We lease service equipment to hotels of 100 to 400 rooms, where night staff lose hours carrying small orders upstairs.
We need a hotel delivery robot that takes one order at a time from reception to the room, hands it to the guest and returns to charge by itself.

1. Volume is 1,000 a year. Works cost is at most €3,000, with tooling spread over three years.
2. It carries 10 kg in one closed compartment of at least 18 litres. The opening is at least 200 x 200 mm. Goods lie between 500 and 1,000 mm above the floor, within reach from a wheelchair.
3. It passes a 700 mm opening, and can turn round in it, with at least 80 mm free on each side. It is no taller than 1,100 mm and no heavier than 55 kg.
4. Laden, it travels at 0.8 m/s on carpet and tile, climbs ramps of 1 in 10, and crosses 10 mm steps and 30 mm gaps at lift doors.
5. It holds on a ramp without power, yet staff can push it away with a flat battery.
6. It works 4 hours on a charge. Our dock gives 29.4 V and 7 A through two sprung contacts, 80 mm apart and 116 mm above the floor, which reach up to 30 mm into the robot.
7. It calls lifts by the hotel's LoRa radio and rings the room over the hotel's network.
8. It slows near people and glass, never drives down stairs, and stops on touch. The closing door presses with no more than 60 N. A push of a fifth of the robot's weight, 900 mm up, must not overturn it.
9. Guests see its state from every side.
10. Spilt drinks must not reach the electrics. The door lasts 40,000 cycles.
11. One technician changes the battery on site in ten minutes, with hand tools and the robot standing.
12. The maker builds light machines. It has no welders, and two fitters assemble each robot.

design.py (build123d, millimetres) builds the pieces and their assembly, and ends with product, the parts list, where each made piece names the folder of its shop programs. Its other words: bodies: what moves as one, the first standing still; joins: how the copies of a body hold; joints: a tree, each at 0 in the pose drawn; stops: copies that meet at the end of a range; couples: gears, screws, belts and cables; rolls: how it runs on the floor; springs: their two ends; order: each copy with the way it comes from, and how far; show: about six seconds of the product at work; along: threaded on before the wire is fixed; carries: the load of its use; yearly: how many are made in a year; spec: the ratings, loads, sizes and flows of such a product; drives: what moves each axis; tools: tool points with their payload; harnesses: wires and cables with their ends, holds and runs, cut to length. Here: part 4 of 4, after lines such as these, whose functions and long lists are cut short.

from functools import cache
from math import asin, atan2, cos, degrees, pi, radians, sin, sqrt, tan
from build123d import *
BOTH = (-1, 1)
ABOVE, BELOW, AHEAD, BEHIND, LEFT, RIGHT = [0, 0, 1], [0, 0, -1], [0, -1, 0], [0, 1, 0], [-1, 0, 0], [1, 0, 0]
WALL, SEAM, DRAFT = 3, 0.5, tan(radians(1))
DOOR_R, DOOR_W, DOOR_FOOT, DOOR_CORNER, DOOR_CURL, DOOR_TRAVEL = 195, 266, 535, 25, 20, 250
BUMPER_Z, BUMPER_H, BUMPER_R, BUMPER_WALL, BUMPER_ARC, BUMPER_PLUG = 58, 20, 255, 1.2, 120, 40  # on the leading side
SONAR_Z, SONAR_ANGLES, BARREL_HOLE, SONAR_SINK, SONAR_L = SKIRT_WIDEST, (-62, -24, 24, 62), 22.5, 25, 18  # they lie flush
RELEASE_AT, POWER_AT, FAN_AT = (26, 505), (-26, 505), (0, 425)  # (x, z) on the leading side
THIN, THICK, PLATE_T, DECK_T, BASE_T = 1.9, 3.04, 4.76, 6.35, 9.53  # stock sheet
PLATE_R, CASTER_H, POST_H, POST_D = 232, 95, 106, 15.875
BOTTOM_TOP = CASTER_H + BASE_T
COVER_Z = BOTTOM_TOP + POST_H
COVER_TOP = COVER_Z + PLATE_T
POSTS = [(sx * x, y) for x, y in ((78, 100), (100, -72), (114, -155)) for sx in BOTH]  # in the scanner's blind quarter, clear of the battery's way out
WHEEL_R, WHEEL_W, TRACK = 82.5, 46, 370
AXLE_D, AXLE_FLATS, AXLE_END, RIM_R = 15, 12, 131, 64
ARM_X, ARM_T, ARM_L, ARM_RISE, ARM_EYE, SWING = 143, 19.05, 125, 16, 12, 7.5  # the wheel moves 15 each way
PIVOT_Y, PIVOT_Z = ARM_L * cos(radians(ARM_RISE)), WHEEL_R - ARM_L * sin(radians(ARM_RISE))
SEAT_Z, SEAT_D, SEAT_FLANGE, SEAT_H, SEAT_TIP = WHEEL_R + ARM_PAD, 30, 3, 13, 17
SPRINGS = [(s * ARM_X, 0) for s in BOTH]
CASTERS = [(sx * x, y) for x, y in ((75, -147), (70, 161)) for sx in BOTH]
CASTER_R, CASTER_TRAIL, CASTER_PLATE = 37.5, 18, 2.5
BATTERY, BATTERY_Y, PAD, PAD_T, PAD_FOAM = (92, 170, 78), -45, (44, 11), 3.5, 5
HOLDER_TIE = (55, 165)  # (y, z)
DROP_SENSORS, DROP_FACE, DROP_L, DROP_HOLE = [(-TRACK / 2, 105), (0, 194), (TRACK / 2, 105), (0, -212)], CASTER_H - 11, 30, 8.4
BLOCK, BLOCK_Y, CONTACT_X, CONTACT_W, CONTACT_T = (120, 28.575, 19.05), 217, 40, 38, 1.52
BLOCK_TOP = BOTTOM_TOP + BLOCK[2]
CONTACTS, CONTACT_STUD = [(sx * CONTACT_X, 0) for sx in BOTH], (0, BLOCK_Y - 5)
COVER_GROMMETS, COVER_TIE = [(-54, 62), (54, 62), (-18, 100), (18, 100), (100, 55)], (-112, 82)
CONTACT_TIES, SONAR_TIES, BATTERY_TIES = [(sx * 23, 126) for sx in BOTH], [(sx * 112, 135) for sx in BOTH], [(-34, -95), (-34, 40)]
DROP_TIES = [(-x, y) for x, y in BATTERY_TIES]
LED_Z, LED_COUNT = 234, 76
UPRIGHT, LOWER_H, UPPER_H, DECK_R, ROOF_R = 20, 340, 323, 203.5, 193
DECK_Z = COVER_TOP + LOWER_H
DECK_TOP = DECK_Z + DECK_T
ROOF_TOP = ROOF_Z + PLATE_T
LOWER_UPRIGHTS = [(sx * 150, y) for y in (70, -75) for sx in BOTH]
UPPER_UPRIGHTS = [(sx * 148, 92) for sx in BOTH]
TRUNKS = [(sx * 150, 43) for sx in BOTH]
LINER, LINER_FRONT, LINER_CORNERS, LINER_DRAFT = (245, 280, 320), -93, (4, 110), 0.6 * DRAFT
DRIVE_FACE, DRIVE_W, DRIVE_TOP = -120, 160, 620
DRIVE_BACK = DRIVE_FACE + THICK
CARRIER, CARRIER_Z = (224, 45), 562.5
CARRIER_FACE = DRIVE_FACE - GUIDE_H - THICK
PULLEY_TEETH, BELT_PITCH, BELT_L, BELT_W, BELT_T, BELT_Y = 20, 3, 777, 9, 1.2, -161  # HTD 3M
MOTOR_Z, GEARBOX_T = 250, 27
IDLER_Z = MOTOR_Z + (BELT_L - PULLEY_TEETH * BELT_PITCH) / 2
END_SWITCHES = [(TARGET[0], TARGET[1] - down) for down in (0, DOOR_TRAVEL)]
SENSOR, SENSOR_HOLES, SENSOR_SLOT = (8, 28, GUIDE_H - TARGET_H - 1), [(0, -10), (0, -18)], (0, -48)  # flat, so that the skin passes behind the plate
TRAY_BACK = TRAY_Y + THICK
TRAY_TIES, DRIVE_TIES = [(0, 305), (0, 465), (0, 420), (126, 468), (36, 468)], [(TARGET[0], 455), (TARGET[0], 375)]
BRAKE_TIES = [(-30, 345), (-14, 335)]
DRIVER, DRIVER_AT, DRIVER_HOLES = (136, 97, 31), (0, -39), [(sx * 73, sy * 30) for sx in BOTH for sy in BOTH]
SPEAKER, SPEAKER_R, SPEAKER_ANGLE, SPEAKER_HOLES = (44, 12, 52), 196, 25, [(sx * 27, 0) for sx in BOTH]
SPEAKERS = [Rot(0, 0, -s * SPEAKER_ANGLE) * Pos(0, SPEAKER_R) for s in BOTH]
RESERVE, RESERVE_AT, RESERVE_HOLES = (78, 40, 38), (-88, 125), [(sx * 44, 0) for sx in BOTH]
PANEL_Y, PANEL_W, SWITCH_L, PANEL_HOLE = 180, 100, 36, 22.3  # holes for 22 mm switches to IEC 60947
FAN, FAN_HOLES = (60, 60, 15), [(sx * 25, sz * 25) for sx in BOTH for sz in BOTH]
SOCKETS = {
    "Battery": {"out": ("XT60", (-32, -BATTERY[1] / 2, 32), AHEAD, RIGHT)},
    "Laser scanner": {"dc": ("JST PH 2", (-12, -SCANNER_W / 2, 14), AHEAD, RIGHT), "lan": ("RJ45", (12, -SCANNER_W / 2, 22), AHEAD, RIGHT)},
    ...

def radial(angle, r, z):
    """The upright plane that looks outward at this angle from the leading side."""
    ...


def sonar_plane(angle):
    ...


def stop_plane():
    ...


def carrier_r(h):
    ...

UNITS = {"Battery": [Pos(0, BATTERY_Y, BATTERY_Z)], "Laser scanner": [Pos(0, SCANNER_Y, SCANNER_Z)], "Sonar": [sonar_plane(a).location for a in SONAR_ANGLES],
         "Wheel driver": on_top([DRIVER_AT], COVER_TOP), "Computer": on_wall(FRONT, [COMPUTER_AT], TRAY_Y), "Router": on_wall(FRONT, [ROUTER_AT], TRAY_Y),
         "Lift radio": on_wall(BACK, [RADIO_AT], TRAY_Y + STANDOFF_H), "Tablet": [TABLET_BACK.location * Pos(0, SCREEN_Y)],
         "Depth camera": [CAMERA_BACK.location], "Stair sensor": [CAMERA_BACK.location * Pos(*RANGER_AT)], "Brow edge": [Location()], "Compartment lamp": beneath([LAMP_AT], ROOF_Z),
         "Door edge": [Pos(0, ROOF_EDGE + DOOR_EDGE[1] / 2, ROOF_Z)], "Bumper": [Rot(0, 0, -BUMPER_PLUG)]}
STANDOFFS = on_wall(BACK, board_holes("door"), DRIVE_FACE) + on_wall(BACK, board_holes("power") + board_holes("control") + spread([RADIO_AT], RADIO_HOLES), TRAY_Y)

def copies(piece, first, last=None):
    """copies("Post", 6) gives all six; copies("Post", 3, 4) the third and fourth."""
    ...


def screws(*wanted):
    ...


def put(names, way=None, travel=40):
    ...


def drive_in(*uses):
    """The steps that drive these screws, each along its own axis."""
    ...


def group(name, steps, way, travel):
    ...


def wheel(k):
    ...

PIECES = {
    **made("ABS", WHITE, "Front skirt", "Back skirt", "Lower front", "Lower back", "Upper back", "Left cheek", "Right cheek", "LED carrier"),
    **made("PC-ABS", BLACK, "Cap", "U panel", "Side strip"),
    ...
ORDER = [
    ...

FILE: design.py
    *[put(f"Light ring-{k}", [s, 0, 0], 260) for k, s in enumerate(BOTH, 1)],
    *group("front", [
        put("Lower front-1"), put("U panel-1", AHEAD), put("Badge-1", AHEAD), put(["Left cheek-1", "Right cheek-1"], ABOVE),
        *drive_in("front tabs"), put(copies("Nut M3", 2), BELOW)], AHEAD, 260), *drive_in("front shells"),
    *group("back", [put("Lower back-1"), put("Upper back-1", ABOVE), *drive_in("back tabs"), put(copies("Nut M3", 3, 4), BELOW)], BEHIND, 260),
    *drive_in("back shells"),
    *[put(f"Side strip-{k}", [s, 0, 0]) for k, s in enumerate(BOTH, 1)],
    *group("back skirt", [
        put("Back skirt-1"), put("Bumper-1", tuple(radial(BUMPER_PLUG, 1, 0).z_dir)),
        *[put(name, tuple(sonar_plane(a).z_dir * s)) for k, a in enumerate(SONAR_ANGLES, 1) for name, s in ((f"Sonar-{k}", 1), (f"Panel nut-{k + 2}", -1))]], BEHIND, 260),
    *drive_in("back skirt"),
    put("Front skirt-1", AHEAD, 260), *drive_in("front skirt"),
]


# ---------------------------------------------------------------- wiring
# Rails, all from the 25.9 V battery through the power board's 15 A fuse and the power switch:
#   VDRIVE  25.9 V, 12 A, behind two stop relays in series, each sensed, and precharged by a third that drops with them: wheel driver (Drive supply)
#   VDOOR   25.9 V, 2 A fuse, behind the stop relays: door motor's bridge and end switches (Bus)
#   VIN     25.9 V, 4 A fuse: computer and door board (Bus), both converters, and RUN
#   RUN     25.9 V, 0.5 A through the stop button (Right trunk): relay coils, and both wheel brakes (Motor 1, Motor 2)
#   RELEASE 25.9 V, 1 A fuses, from the battery ahead of the power switch or from the reserve battery (Reserve): while the release button is latched,
#           it lifts the brakes and holds K1 open, so that the robot can be pushed even with its battery flat or out (Panel)
#   +12V    LM2596, 1.4 A, 2 A fuse: router (Bus), scanner (Supply), tablet (Left trunk), fan (Fan)
#   +5V     LM2596, 0.6 A, 1 A fuse: control board (Board link), and from there sonars, drop and stair sensors, lift radio and lamp
#   +5V     R-78B on the door board, 1.4 A of 2: LED strip (Light ring)
#   CHARGE  29.4 V, 7 A from the dock, through a 10 A fuse and an ideal diode that keeps the contacts dead (Supply).
#           On call the electronics take 2.1 A; the other 4.9 A put back 16 Ah in 3.3 hours, and the taper takes about one more.
# Hub motors, with their Hall sensors and encoders: wheel driver (Motor 1, Motor 2), which the control board commands by CAN (Bus).
# Brakes: a transistor on the power board holds them off while the control board asks for travel; they close at any loss of power.
# Door motor: DRV8870 on the door board (Door motor); its worm holds the door. End switches: door board (Upper and Lower end switch).
# The door reverses when the safety edge under the brow or the roof is touched (control board, Right trunk), or when its shunt shows 20 N too much.
# Stop button: one contact closes the brakes at once and drops all three relays about a second later; the other tells the control board,
# which stops the wheels and backs a closing door off by 50 within that second (Right trunk).
# Scanner and depth camera: computer (Scanner data, Right trunk). Speakers: tablet (both trunks).
# Sonars, drop sensors and bumper: control board (Sonars). Stair sensor: control board (Right trunk).
# The control board allows over 0.3 m/s only while the stair sensor finds floor in every zone; from 0.3 m/s a drop sensor stops the robot in 25.
# Backward, or within 300 of what scanner or sonars see, it allows 0.15 m/s, from which the bumper stops the robot within its stroke.
# It ramps at 0.5 m/s2, and takes the motors' torque off when the brakes close.
def xyz(*values):
    return [round(v, 3) + 0.0 for v in values]


def header(board, reference, **more):
    return {"board": f"{board} board-1", "ref": reference, **more}


def socket(unit, name, copy=1, **more):
    kind, at, out, row = SOCKETS[unit][name]
    mouth = Plane(UNITS[unit][copy - 1] * Plane(at, row, out).location)
    return {"on": f"{unit}-{copy}", "by": kind, "at": xyz(*mouth.origin), "out": xyz(*mouth.z_dir), "row": xyz(*mouth.x_dir), **more}


def lead(copy, at, out, by="lead", **more):
    return {"on": copy, "by": by, "at": xyz(*at), "out": out, **more}


def tie(copy, x, y, z, along=ABOVE):
    return {"tie": copy, "at": xyz(x, y, z), "along": along}


def taped(copy, x, y, z, along):
    return {"by": "tape", "on": copy, "at": xyz(x, y, z), "along": along}


def fork(x, y, z, along=ABOVE):
    return {"at": xyz(x, y, z), "along": along}


def wires(first, second, size, amps, *rows):
    """Each row names a wire's net, its pins at the first and the second end, and its colour."""
    return [[net, f"{first}.{a}", f"{second}.{b}", f"{size} {colour}", amps] for net, a, b, colour in map(str.split, rows)]


def cores(amps, *rows):
    return [[*row.split(), amps] for row in rows]


def ethernet(first, second):
    return {"kind": "Cat6 slim patch cable", "d": 3.8, "from": first, "to": second}


def motor_harness(k, s):
    (x, y), (tie_x, tie_z) = COVER_GROMMETS[k - 1], BRAKE_TIES[k - 1]
    return {
        "name": f"Motor {k}", "after": "Wheel driver-1",
        "ends": {"hub": lead(f"Hub stator-{k}", (s * AXLE_END, 0, WHEEL_R), [-s, 0, 0], row=BEHIND, pitch=1),
                 "phases": socket("Wheel driver", f"phases {k}", keyed="length"), "encoder": socket("Wheel driver", f"encoder {k}", keyed="length"),
                 "brake": header("Power", f"J{10 + k}", after="@tray", keyed="both carry the same supply")},
        "holds": {"holder": tie("Battery holder-1", s * (BATTERY[0] / 2 + 6), *HOLDER_TIE), "split": fork(x, y, 235),
                  "tray": {**tie("Electronics tray-1", tie_x, TRAY_BACK + 2, tie_z), "after": "@tray"}},
        "runs": [{"via": ["hub", 145, [s * 82, 12, 112], "holder", 72, "split"], "cover": "braid"},
                 ["split", 110, [s * 58, 30, 282], "phases"], ["split", 100, [s * 42, 30, 272], "encoder"],
                 {"via": ["split", (132, 143)[k - 1], [tie_x / 2 + x / 3, 90, 272], "tray", 150, [-62, 124 + s * 4, 388 + s * 4], "brake"], "cover": "twisted"}],
        "wires": wires("hub", "phases", "AWG18 silicone", 6, "U 1 1 yellow", "V 2 2 green", "W 3 3 blue")
        + wires("hub", "encoder", "AWG28 silicone", 0.05, "+5V 4 1 red", "GND 5 2 black", "HALL_U 6 3 yellow", "HALL_V 7 4 green", "HALL_W 8 5 blue",
                "ENC_A 9 6 white", "ENC_B 10 7 grey", "NTC 11 8 brown") + wires("hub", "brake", "AWG22 silicone", 0.25, "BRAKE 12 1 red", "BRAKE_LOW 13 2 white")}


def trunk_holds(k, s):
    """Ties up the rear uprights, and the breakout over the roof."""
    (x0, y0), (x1, y1), off = LOWER_UPRIGHTS[k - 1], UPPER_UPRIGHTS[k - 1], UPRIGHT / 2 + 3.2
    return {"low": tie(f"Lower upright-{k}", x0, y0 - off, 530), "middle": tie(f"Upper upright-{k}", x1, y1 - off, 665),
            "high": tie(f"Upper upright-{k}", x1, y1 - off, 805), "split": fork(s * 122, TRUNKS[0][1], 916, [-s, 0, 0]),
            "liner": taped("Liner-1", s * 106.7, 143, 625, [s * 0.574, -0.819, 0])}


def trunk_runs(k, s):
    x, y = TRUNKS[k - 1]
    return [{"via": ["low", 142, [x, y + 6, DECK_TOP], "middle", 141, "high", 140, [x, y, ROOF_TOP], "split"], "cover": "braid"},
            {"via": ["speaker", 50, "liner", 122, [s * 132, 100, 625], [s * 136, 74, 632], "middle"], "cover": "twisted"}, ["split", 105, "sound"]]


def speaker_ends(k):
    return {"speaker": lead(f"Speaker-{k}", (*tuple(SPEAKERS[k - 1].position)[:2], DECK_TOP + SPEAKER[2]), ABOVE, row=RIGHT, pitch=1.5),
            "sound": socket("Tablet", f"speaker {k}", keyed="length")}


SPEAKER_WIRES = wires("speaker", "sound", "AWG26", 0.5, "SOUND+ 1 1 red", "SOUND- 2 2 black")
SWITCH_BACK, STOP_BACK = PANEL_Y - SWITCH_L, stop_plane().offset(-SWITCH_L)
HARNESSES = [
    *[motor_harness(k, s) for k, s in enumerate(BOTH, 1)],
    {"name": "Supply", "after": "@tray",
     "ends": {"battery": socket("Battery", "out"), "scanner": socket("Laser scanner", "dc"),
              **{pole: lead(f"Charging contact-{k}", (s * CONTACT_X, CONTACT_STUD[1], BLOCK_TOP + CONTACT_T), AHEAD, "ring M4", row=ABOVE)
                 for pole, k, s in (("plus", 1, -1), ("minus", 2, 1))},
              "J1": header("Power", "J1"), "J2": header("Power", "J2"), "J8": header("Power", "J8")},
     "holds": {"below": fork(*COVER_GROMMETS[2], 192), "above": fork(-45, 140, 280),
               **{f"floor{k}": tie("Bottom plate-1", *at, BOTTOM_TOP + 3.8, BEHIND) for k, at in enumerate(BATTERY_TIES, 1)},
               **{f"plate{k}": tie("Bottom plate-1", *at, BOTTOM_TOP + 1.6, BEHIND) for k, at in enumerate(CONTACT_TIES, 1)}},
     "runs": [["plus", 95, [-40, 160, 112], "plate1", 105, "below"], ["minus", 95, [40, 160, 112], "plate2", 115, "below"], ["scanner", 130, [-8, 125, 130], "below"],
              ["battery", 140, [-34, -170, 134], "floor1", 136, "floor2", 125, "below"], {"via": ["below", 113, [*COVER_GROMMETS[2], COVER_TOP], "above"], "cover": "braid"},
              ["above", 58, "J1"], ["above", 70, "J2"], ["above", 62, "J8"]],
     "wires": wires("battery", "J1", "AWG14 silicone", 14, "GND 1 1 black", "VBAT 2 2 red") + wires("scanner", "J8", "AWG24", 0.4, "+12V 1 1 yellow", "GND 2 2 black")
     + wires("plus", "J2", "AWG16 silicone", 7, "CHARGE 1 1 red") + wires("minus", "J2", "AWG16 silicone", 7, "GND 1 2 black")},
    {"name": "Drive supply", "after": "@tray", "ends": {"J5": header("Power", "J5"), "driver": socket("Wheel driver", "dc")},
     "holds": {"plate": tie("Cover plate-1", *COVER_TIE, COVER_TOP + 3.8, BEHIND)}, "runs": [["driver", 140, "plate", 148, [-112, 140, 270], "J5"]],
     "wires": wires("J5", "driver", "AWG14 silicone", 12, "GND 1 1 black", "VDRIVE 2 2 red")},

    {"name": "Bus", "after": "@tray",
     "ends": {"power": header("Power", "J6"), "control": header("Control", "J2"), "door": header("Door", "J1"), "driver": socket("Wheel driver", "can", keyed="length"),
              "computer": socket("Computer", "dc"), "serial": socket("Computer", "serial", keyed="length"), "router": socket("Router", "dc")},
     "holds": {"tray": tie("Electronics tray-1", 0, TRAY_BACK + 3.6, TRAY_TIES[0][1]), "split": fork(0, 62, 272, BEHIND),
               "lid": taped("Wheel driver-1", 0, -2, COVER_TOP + DRIVER[2] + 2.5, BEHIND)},
     "runs": [["power", 110, [-25, 118, 355], "tray"], ["control", 95, [25, 116, 340], "tray"], {"via": ["tray", 50, "split", 75, "lid"], "cover": "braid"},
              ["lid", 110, "door"], {"via": ["split", 72, "driver"], "cover": "twisted"},
              ["split", 95, [16, 36, 300], "computer"], ["split", 110, [30, 34, 300], "serial"], ["split", 115, [-20, 36, 300], "router"]],
     "wires": wires("power", "door", "AWG22", 1, "VDOOR 1 1 orange", "GND 2 2 black", "VIN 3 3 red", "GND 4 4 black")
     + wires("power", "computer", "AWG22", 0.9, "VIN 5 1 red", "GND 6 2 black") + wires("power", "router", "AWG24", 0.4, "+12V 7 1 yellow", "GND 8 2 black")
     + wires("control", "serial", "AWG26", 0.01, "PC_TX 1 1 white", "PC_RX 2 2 grey", "GND 3 3 black")
     + wires("control", "driver", "AWG26", 0.05, "GND 4 1 black", "CANH 5 2 yellow", "CANL 6 3 green") + wires("control", "door", "AWG26", 0.05, "CANH 7 5 yellow", "CANL 8 6 green")},
    {"name": "Board link", "after": "@tray", "ends": {"power": header("Power", "J7"), "control": header("Control", "J1")},
     "runs": [{"via": ["power", 135, [0, 125, 390], "control"], "cover": "twisted"}],
     "wires": wires("power", "control", "AWG24", 0.6, "+5V 1 1 red", "GND 2 2 black", "BAT_SENSE 3 3 white", "DOCK_SENSE 4 4 grey",
                    "DRIVE_SENSE 5 5 violet", "K1_ON 6 6 yellow", "K2_ON 7 7 green", "BRAKE_OFF 8 8 blue", "K3_ON 9 9 orange", "MID_SENSE 10 10 brown")},
    {"name": "Radio link", "after": "@tray", "ends": {"control": header("Control", "J4"), "radio": socket("Lift radio", "serial", keyed="length")},
     "runs": [["control", 68, "radio"]],
     "wires": wires("control", "radio", "AWG26", 0.1, "+5V 1 1 red", "GND 2 2 black", "RADIO_TX 3 3 white", "RADIO_RX 4 4 grey")},
    {"name": "Network", "after": "@tray", "ends": {"router": socket("Router", "lan"), "computer": socket("Computer", "lan")},
     "runs": [["router", 140, "computer"]], "cables": [ethernet("router", "computer")]},
    {"name": "Scanner data", "after": "@tray",
     "ends": {"scanner": socket("Laser scanner", "lan"), "computer": socket("Computer", "scanner")},
     "runs": [["scanner", 340, [30, 112, 150], [102, 112, 165], [*COVER_GROMMETS[4], COVER_TOP], "computer"]], "cables": [ethernet("scanner", "computer")]},
    {"name": "Sonars", "after": "@tray",
     "ends": {"control": header("Control", "J3"), "floor": header("Control", "J7"), "bumper": socket("Bumper", "out"),
              **{f"sonar{k}": socket("Sonar", "bus", k, keyed="length") for k in range(1, 5)},
              **{f"drop{k}": lead(f"Drop sensor-{k}", (*at, DROP_FACE + DROP_L), ABOVE, row=RIGHT, pitch=1.2) for k, at in enumerate(DROP_SENSORS, 1)}},
     "holds": {**{f"post{k}": tie(f"Post-{k}", x, y + POST_D / 2 + 3, 155) for k, (x, y) in enumerate(POSTS[:2], 1)},
               "split": fork(*COVER_GROMMETS[3], 198), "above": fork(58, 130, 268),
               **{f"plate{k}": tie("Bottom plate-1", *at, BOTTOM_TOP + 2.2, RIGHT) for k, at in enumerate(SONAR_TIES, 1)},
               **{f"floor{k}": tie("Bottom plate-1", *at, BOTTOM_TOP + 1.6, BEHIND) for k, at in enumerate(DROP_TIES, 1)}},
     "runs": [*[{"via": via, "cover": "twisted"} for k in (1, 2)
                for via in ([f"sonar{3 * k - 2}", 120, f"plate{k}", 75, [BOTH[k - 1] * 84, 124, 120], f"post{k}"], [f"sonar{k + 1}", 150, f"post{k}"], [f"drop{2 * k - 1}", 100, f"plate{k}"])],
              {"via": ["drop4", 140, [30, -180, 112], "floor1", 136, "floor2", 130, "split"], "cover": "twisted"},
              {"via": ["drop2", 150, [14, 172, 126], [62, 150, 130], "post2"], "cover": "twisted"},
              {"via": ["bumper", 150, [158, 178, 100], [165, 150, 114], "plate2"], "cover": "twisted"},
              ["post1", 120, [-22, 120, 178], "split"], ["post2", 85, [48, 112, 178], "split"],
              {"via": ["split", 95, [*COVER_GROMMETS[3], COVER_TOP], "above"], "cover": "braid"}, ["above", 60, "control"], ["above", 75, "floor"]],
     "wires": [w for k in range(1, 5) for w in wires(f"sonar{k}", "control", "AWG26", 0.02, f"+5V 1 {4 * k - 3} red", f"GND 2 {4 * k - 2} black",
                                                     f"SONAR_A 3 {4 * k - 1} yellow", f"SONAR_B 4 {4 * k} white")]
     + [w for k in range(1, 5) for w in wires(f"drop{k}", "floor", "AWG26", 0.02, f"+5V 1 {3 * k - 2} brown", f"GND 2 {3 * k - 1} blue", f"DROP{k} 3 {3 * k} black")]
     + wires("bumper", "floor", "AWG26", 0.01, "BUMPER 1 13 grey", "GND 2 14 black")},
    {"name": "Door motor", "after": "@door drive",
     "ends": {"motor": lead("Door motor-1", (95, DRIVE_FACE - 16, MOTOR_Z), RIGHT, row=ABOVE, pitch=3), "door": header("Door", "J2")},
     "runs": [{"via": ["motor", 135, [108, -115, 262], [65, -88, 285], "door"], "cover": "twisted"}],
     "wires": wires("motor", "door", "AWG22", 1, "MOTOR_A 1 1 red", "MOTOR_B 2 2 black")},
    *[{"name": f"{level} end switch", "after": "@door drive",
       "ends": {"sensor": lead(f"End switch-{k}", (x, DRIVE_FACE - 3, z + SENSOR[0] / 2 - SENSOR[1]), BELOW), "door": header("Door", f"J{k + 2}", keyed="length")},
       "holds": {name: tie("Door plate-1", u, DRIVE_BACK + 1.6, v) for name, (u, v) in zip(("high", "low"), DRIVE_TIES) if name in via},
       "runs": [["sensor", *via, "door"]],
       "cables": [{"kind": "3x0.14 sensor cable", "d": 3, "from": "sensor", "to": "door", "cores": cores(0.01, "VDOOR 1 1 brown", "GND 2 2 blue", f"{signal} 3 3 black")}]}
      for k, (x, z), level, signal, via in zip((1, 2), END_SWITCHES, ("Upper", "Lower"), ("SHUT", "OPEN"), (
          [75, [-30, -118.5, 499], "high", 80, "low", 85, [-38, -95, 352], [-32, -80, 342]], [105, [-30, -116, 246], [-28, -95, 254], [-26, -80, 268]]))],
    {"name": "Light ring", "after": "@door drive",
     "ends": {"strip": lead("LED strip-1", (-carrier_r(LED_Z - COVER_TOP), -3.5, LED_Z), RIGHT, row=ABOVE, pitch=3), "door": header("Door", "J5")},
     "holds": {"low": tie("Lower upright-3", LOWER_UPRIGHTS[2][0], LOWER_UPRIGHTS[2][1] + UPRIGHT / 2 + 2, 285)},
     "runs": [{"via": ["strip", 115, "low", 150, "door"], "cover": "twisted"}],
     "wires": wires("strip", "door", "AWG22", 1.4, "+5V 1 1 red", "RING 2 2 green", "GND 3 3 black")},
    {"name": "Panel", "after": "@deck",
     "ends": {"switch": lead("Power switch-1", (POWER_AT[0], SWITCH_BACK, POWER_AT[1]), AHEAD, "ferrule", row=RIGHT, pitch=8),
              "release": lead("Release button-1", (RELEASE_AT[0], SWITCH_BACK, RELEASE_AT[1]), AHEAD, "ferrule", row=RIGHT, pitch=8),
              "J3": header("Power", "J3"), "J13": header("Power", "J13")},
     "holds": {name: tie("Electronics tray-1", x, TRAY_BACK + 3.4, z) for name, (x, z) in zip(("high", "low"), TRAY_TIES[1:])},
     "runs": [["switch", 88, "high"], ["release", 88, "high"], ["high", 85, [-25, 112, 444], "J13"], ["high", 46, "low", 145, [-22, 100, 385], [-55, 138, 365], "J3"]],
     "wires": wires("switch", "J3", "AWG16 silicone", 14, "FUSED 1 1 red", "+24V 2 2 red") + wires("release", "J13", "AWG22", 0.5, "PUSH 1 1 red", "RELEASE 2 3 orange")},
    {"name": "Reserve", "after": "@deck",
     "ends": {"pack": lead("Reserve battery-1", (RESERVE_AT[0], RESERVE_AT[1] + 10, DECK_Z - RESERVE[2]), BELOW, row=RIGHT, pitch=2), "power": header("Power", "J14")},
     "runs": [["pack", 75, "power"]], "wires": wires("pack", "power", "AWG22", 0.5, "RESERVE 1 1 red", "GND 2 2 black")},
    {"name": "Fan", "after": "@deck",
     "ends": {"fan": lead("Fan-1", (-28, PANEL_Y - THICK - FAN[2], FAN_AT[1] + 17), AHEAD, row=ABOVE, pitch=1.5), "power": header("Power", "J10")},
     "runs": [["fan", 82, "power"]], "wires": wires("fan", "power", "AWG24", 0.1, "+12V 1 1 red", "GND 2 2 black")},
    {"name": "Left trunk", "after": "@roof",
     "ends": {"router": socket("Router", "tablet"), "power": header("Power", "J9"), "lan": socket("Tablet", "lan"), "dc": socket("Tablet", "dc"), **speaker_ends(1)},
     "holds": trunk_holds(1, -1),
     "runs": [["router", 95, "low"], ["power", 135, [-122, 105, 488], [-130, 62, 495], "low"], *trunk_runs(1, -1), ["split", 66, "lan"], ["split", 95, "dc"]],
     "wires": wires("power", "dc", "AWG24", 0.7, "+12V 1 1 yellow", "GND 2 2 black") + SPEAKER_WIRES, "cables": [ethernet("router", "lan")]},
    {"name": "Right trunk", "after": "@roof",
     "ends": {"computer": socket("Computer", "usb"), "control": header("Control", "J6"), "camera": socket("Depth camera", "usb"),
              "lamp": socket("Compartment lamp", "dc"), "edge": socket("Door edge", "out"), **speaker_ends(2),
              "brow": socket("Brow edge", "out", keyed="length"), "stair": socket("Stair sensor", "out", keyed="length"),
              "stop": lead("Stop button-1", STOP_BACK.origin, xyz(*-STOP_BACK.z_dir), "ferrule", row=xyz(*STOP_BACK.y_dir), pitch=4.5),
              "J4": header("Power", "J4", keyed="length"), "J5": header("Control", "J5", keyed="length")},
     "holds": {**trunk_holds(2, 1), **{name: tie("Electronics tray-1", x, TRAY_BACK + 3.6, z) for name, (x, z) in zip(("tray", "inner"), TRAY_TIES[3:])},
               "roof": taped("Roof-1", 50, -30, ROOF_TOP + 1.9, [0.8, 0.6, 0]), "usb": taped("Roof-1", 75, 105, ROOF_TOP + 2.2, BEHIND),
               "across": taped("Roof-1", 0, 80, ROOF_TOP + 1.5, LEFT)},
     "runs": [["computer", 60, "low"], ["control", 112, [126, 112, 402], "tray", 90, [128, 78, 490], [134, 58, 502], "low"], *trunk_runs(2, 1),
              ["split", 90, "usb", 105, [92, 150, 915], "camera"], ["split", 115, "roof", 68, [12, -45, 902], "lamp"], ["roof", 95, [16, -66, 908], "edge"],
              ["roof", 120, [12, -78, 908], "brow"], ["split", 140, [60, 70, 894], "across", 130, [-58, 120, 896], "stair"],
              ["split", 100, "stop"], ["tray", 135, [112, 94, 450], [70, 94, 478], "inner"], ["inner", 100, [48, 112, 415], "J5"], ["inner", 130, [-10, 120, 432], "J4"]],
     "wires": wires("control", "lamp", "AWG26", 0.2, "+5V 1 1 red", "LAMP 2 2 blue") + wires("control", "edge", "AWG26", 0.01, "EDGE 3 1 grey", "GND 4 3 black")
     + wires("control", "brow", "AWG26", 0.01, "BROW 5 1 violet", "GND 6 2 black") + wires("control", "stair", "AWG26", 0.1, "+5V 7 1 brown", "GND 8 2 blue", "STAIR 9 3 black")
     + wires("stop", "J4", "AWG22", 0.55, "VIN 1 1 red", "RUN 2 2 orange") + wires("stop", "J5", "AWG22", 0.01, "STOP 3 1 white", "GND 4 2 black") + SPEAKER_WIRES,
     "cables": [{"kind": "USB cable", "d": 4, "from": "computer", "to": "camera", "amps": 0.4}]},
]

HANDS = {"left": 1, "right": 2}
product = {
    "name": "Hotel delivery robot",
    "yearly": 1000,
    "pieces": PIECES,
    "bodies": {
        "chassis": ["Bottom plate-1"],
        **{f"{hand} axle": [*(f"{piece}-{k}" for piece in ("Wheel bracket", "Axle clamp", "Hub stator", "Hub brake", "Pivot pin", "Spring seat", "Stop pin", "Stop washer")),
                            *screws(f"axle {k}", f"seat {k}")] for hand, k in HANDS.items()},
        **{f"{hand} wheel": wheel(k) for hand, k in HANDS.items()},
        **{f"caster {part} {k}": [f"Caster {part}-{k}"] for part in ("fork", "wheel") for k in range(1, 5)},
        "door": ["Door-1", "Door skin-1", "Door carrier-1", "Belt angle-1", "Belt clamp-1", "Target bolt-1", "Nut M6-1", *copies("Guide block", 2),
                 *copies("Clinch nut M4", 4), *copies("Insert M3", 4), *copies("Skin spacer", 4), *screws("door", "skin", "carrier", "belt angle", "belt clamp")],
        "door pulley": ["Door pulley-1", "Door motor shaft-1", *screws("pulley")],
        "idler": ["Idler pulley-1"],
    },
    "joins": [
        *[[f"{piece}-{k}", f"Pivot block-{(k + 1) // 2}", "press"] for piece in ("Pivot bush", "Dowel") for k in range(1, 5)],
        *[[f"{piece}-{k}", f"Wheel bracket-{k}", "press"] for piece in ("Pivot pin", "Stop pin") for k in (1, 2)],
        *[[name, "Deck-1", "press"] for name in copies("Dowel", 5, 6)],
        *[[f"Hub stator-{k}", f"{piece}-{k}", "clamp"] for piece in ("Wheel bracket", "Axle clamp") for k in (1, 2)],
        *[[f"Stop washer-{k}", f"Stop pin-{k}", "press"] for k in (1, 2)],
        # Standoffs, stop posts, studs and clinch nuts are clinched: pressing makes the sheet flow into a groove in them
        *[[name, "Door plate-1", "press"] for name in copies("Standoff", 4) + copies("Stop post", 2)],
        *[[f"Door buffer-{k}", f"Stop post-{k}", "press"] for k in (1, 2)],
        *[[name, "Door carrier-1", "press"] for name in copies("Clinch nut M4", 4)],
        *[[name, "Battery holder-1", "press"] for name in copies("Clinch nut", 7, 8)],
        *[[name, "Electronics tray-1", "press"] for name in copies("Standoff", 5, len(STANDOFFS)) + copies("Clinch nut", 6)],
        *[[f"Contact stud-{k}", f"Charging contact-{k}", "press"] for k in (1, 2)],
        # Inserts are knurled, and melted in with a hot tip
        *[[name, "Cap-1", "press"] for name in copies("Insert M4", 4)], *[[name, "Contact block-1", "press"] for name in copies("Insert M4", 5, 8)],
        *[[name, "Door-1", "press"] for name in copies("Insert M3", 4)],
        ["Drain hose-1", "Gutter-1", "press"], ["Hose clip-1", "Drain hose-1", "clamp"],
        *[[f"Side strip-{(k + 1) // 2}", f"Peg grommet-{k}", "press"] for k in range(1, 5)],
        *[["LED strip-1", name, "glue"] for name in copies("LED carrier", 4)],
        ["U panel-1", "Lower front-1", "glue"], ["Badge-1", "U panel-1", "glue"], ["Camera window-1", "Cap-1", "glue"],
        ["Screen gasket-1", "Cap-1", "glue"], ["Battery pad-1", "Battery keeper-1", "glue"], ["Brow edge-1", "Cap-1", "glue"],
        ["Sill wiper-1", "Liner-1", "glue"], ["Door edge-1", "Roof-1", "glue"], ["Bumper-1", "Back skirt-1", "glue"],
    ],
    "joints": [
        *[{"name": f"{hand} suspension", "type": "hinge", "on": "chassis", "moves": f"{hand} axle", "at": [s * ARM_X, PIVOT_Y, PIVOT_Z], "axis": LEFT, "range": [-SWING, SWING]}
          for hand, s in zip(HANDS, BOTH)],
        *[{"name": f"{hand} wheel", "type": "hinge", "on": f"{hand} axle", "moves": f"{hand} wheel", "at": [s * TRACK / 2, 0, WHEEL_R], "axis": [-1, 0, 0]}
          for hand, s in zip(HANDS, BOTH)],
        *[{"name": f"caster swivel {k}", "type": "hinge", "on": "chassis", "moves": f"caster fork {k}", "at": [x, y, CASTER_H - 12], "axis": ABOVE}
          for k, (x, y) in enumerate(CASTERS, 1)],
        *[{"name": f"caster wheel {k}", "type": "hinge", "on": f"caster fork {k}", "moves": f"caster wheel {k}", "at": [x, y - CASTER_TRAIL, CASTER_R], "axis": [-1, 0, 0]}
          for k, (x, y) in enumerate(CASTERS, 1)],
        {"name": "door", "type": "slide", "on": "chassis", "moves": "door", "at": [0, CARRIER_FACE, CARRIER_Z], "axis": BELOW, "range": [0, DOOR_TRAVEL]},
        {"name": "door pulley", "type": "hinge", "on": "chassis", "moves": "door pulley", "at": [0, BELT_Y, MOTOR_Z], "axis": BEHIND},
        {"name": "idler", "type": "hinge", "on": "chassis", "moves": "idler", "at": [0, BELT_Y, IDLER_Z], "axis": BEHIND},
    ],
    "stops": [
        *[{"joint": f"{hand} suspension", "at": at, "between": [f"Stop washer-{k}", met]}
          for hand, k in HANDS.items() for at, met in ((-SWING, f"Droop stop-{k}"), (SWING, "Bottom plate-1"))],
        {"joint": "door", "at": 0, "between": ["Door carrier-1", "Door buffer-1"]},
        {"joint": "door", "at": DOOR_TRAVEL, "between": ["Door carrier-1", "Door buffer-2"]},
    ],
    "couples": [
        {"follows": "door pulley", "drive": "door", "ratio": 360 / (PULLEY_TEETH * BELT_PITCH), "between": ["Door pulley-1", "Belt clamp-1"], "belt": "Door belt-1"},
        {"follows": "idler", "drive": "door pulley", "between": ["Idler pulley-1", "Door pulley-1"], "belt": "Door belt-1"},
    ],
    "springs": [{"copy": f"Spring-{k}", "from": [f"{hand} axle", [x, y, SEAT_Z + SEAT_FLANGE]], "to": ["chassis", [x, y, COVER_Z - SEAT_FLANGE]]}
                for (hand, k), (x, y) in zip(HANDS.items(), SPRINGS)],
    "drives": [
        *[{"joint": f"{hand} wheel", "by": [f"Hub stator-{k}", f"Hub rotor-{k}"], "rated": 5, "peak": 10, "speed": 1044, "brake": True} for hand, k in HANDS.items()],
        # The door has no brake of its own: its worm locks itself
        {"joint": "door", "by": ["Door motor-1", "Door motor shaft-1"], "rated": 45, "peak": 50, "speed": 100, "brake": True},
    ],
    "rolls": {"along": BEHIND, "wheels": [*[[f"{hand} wheel", f"Tyre-{k}"] for hand, k in HANDS.items()],
                                          *[[f"caster wheel {k}", f"Caster wheel-{k}"] for k in range(1, 5)]]},
    "tools": [{"on": "Liner-1", "at": [0, LINER_FRONT + LINER[1] / 2, DECK_TOP + WALL], "payload_kg": 10}],
    "carries": [{"on": ["Liner-1"], "newtons": 100}],
    "spec": {"size": [500, 505, 970], "grams": 47000, "volts": 25.9, "run_hours": 4},
    "harnesses": HARNESSES,
    "order": ORDER,
    "show": [{"light": True, "seconds": 0.3}, {"move": {"roll": 600}, "seconds": 1.5}, {"move": {"door": DOOR_TRAVEL}, "seconds": 2.5},
             {"move": {"door": 0}, "seconds": 2.5}, {"move": {"roll": 0}, "seconds": 1.5}],
}
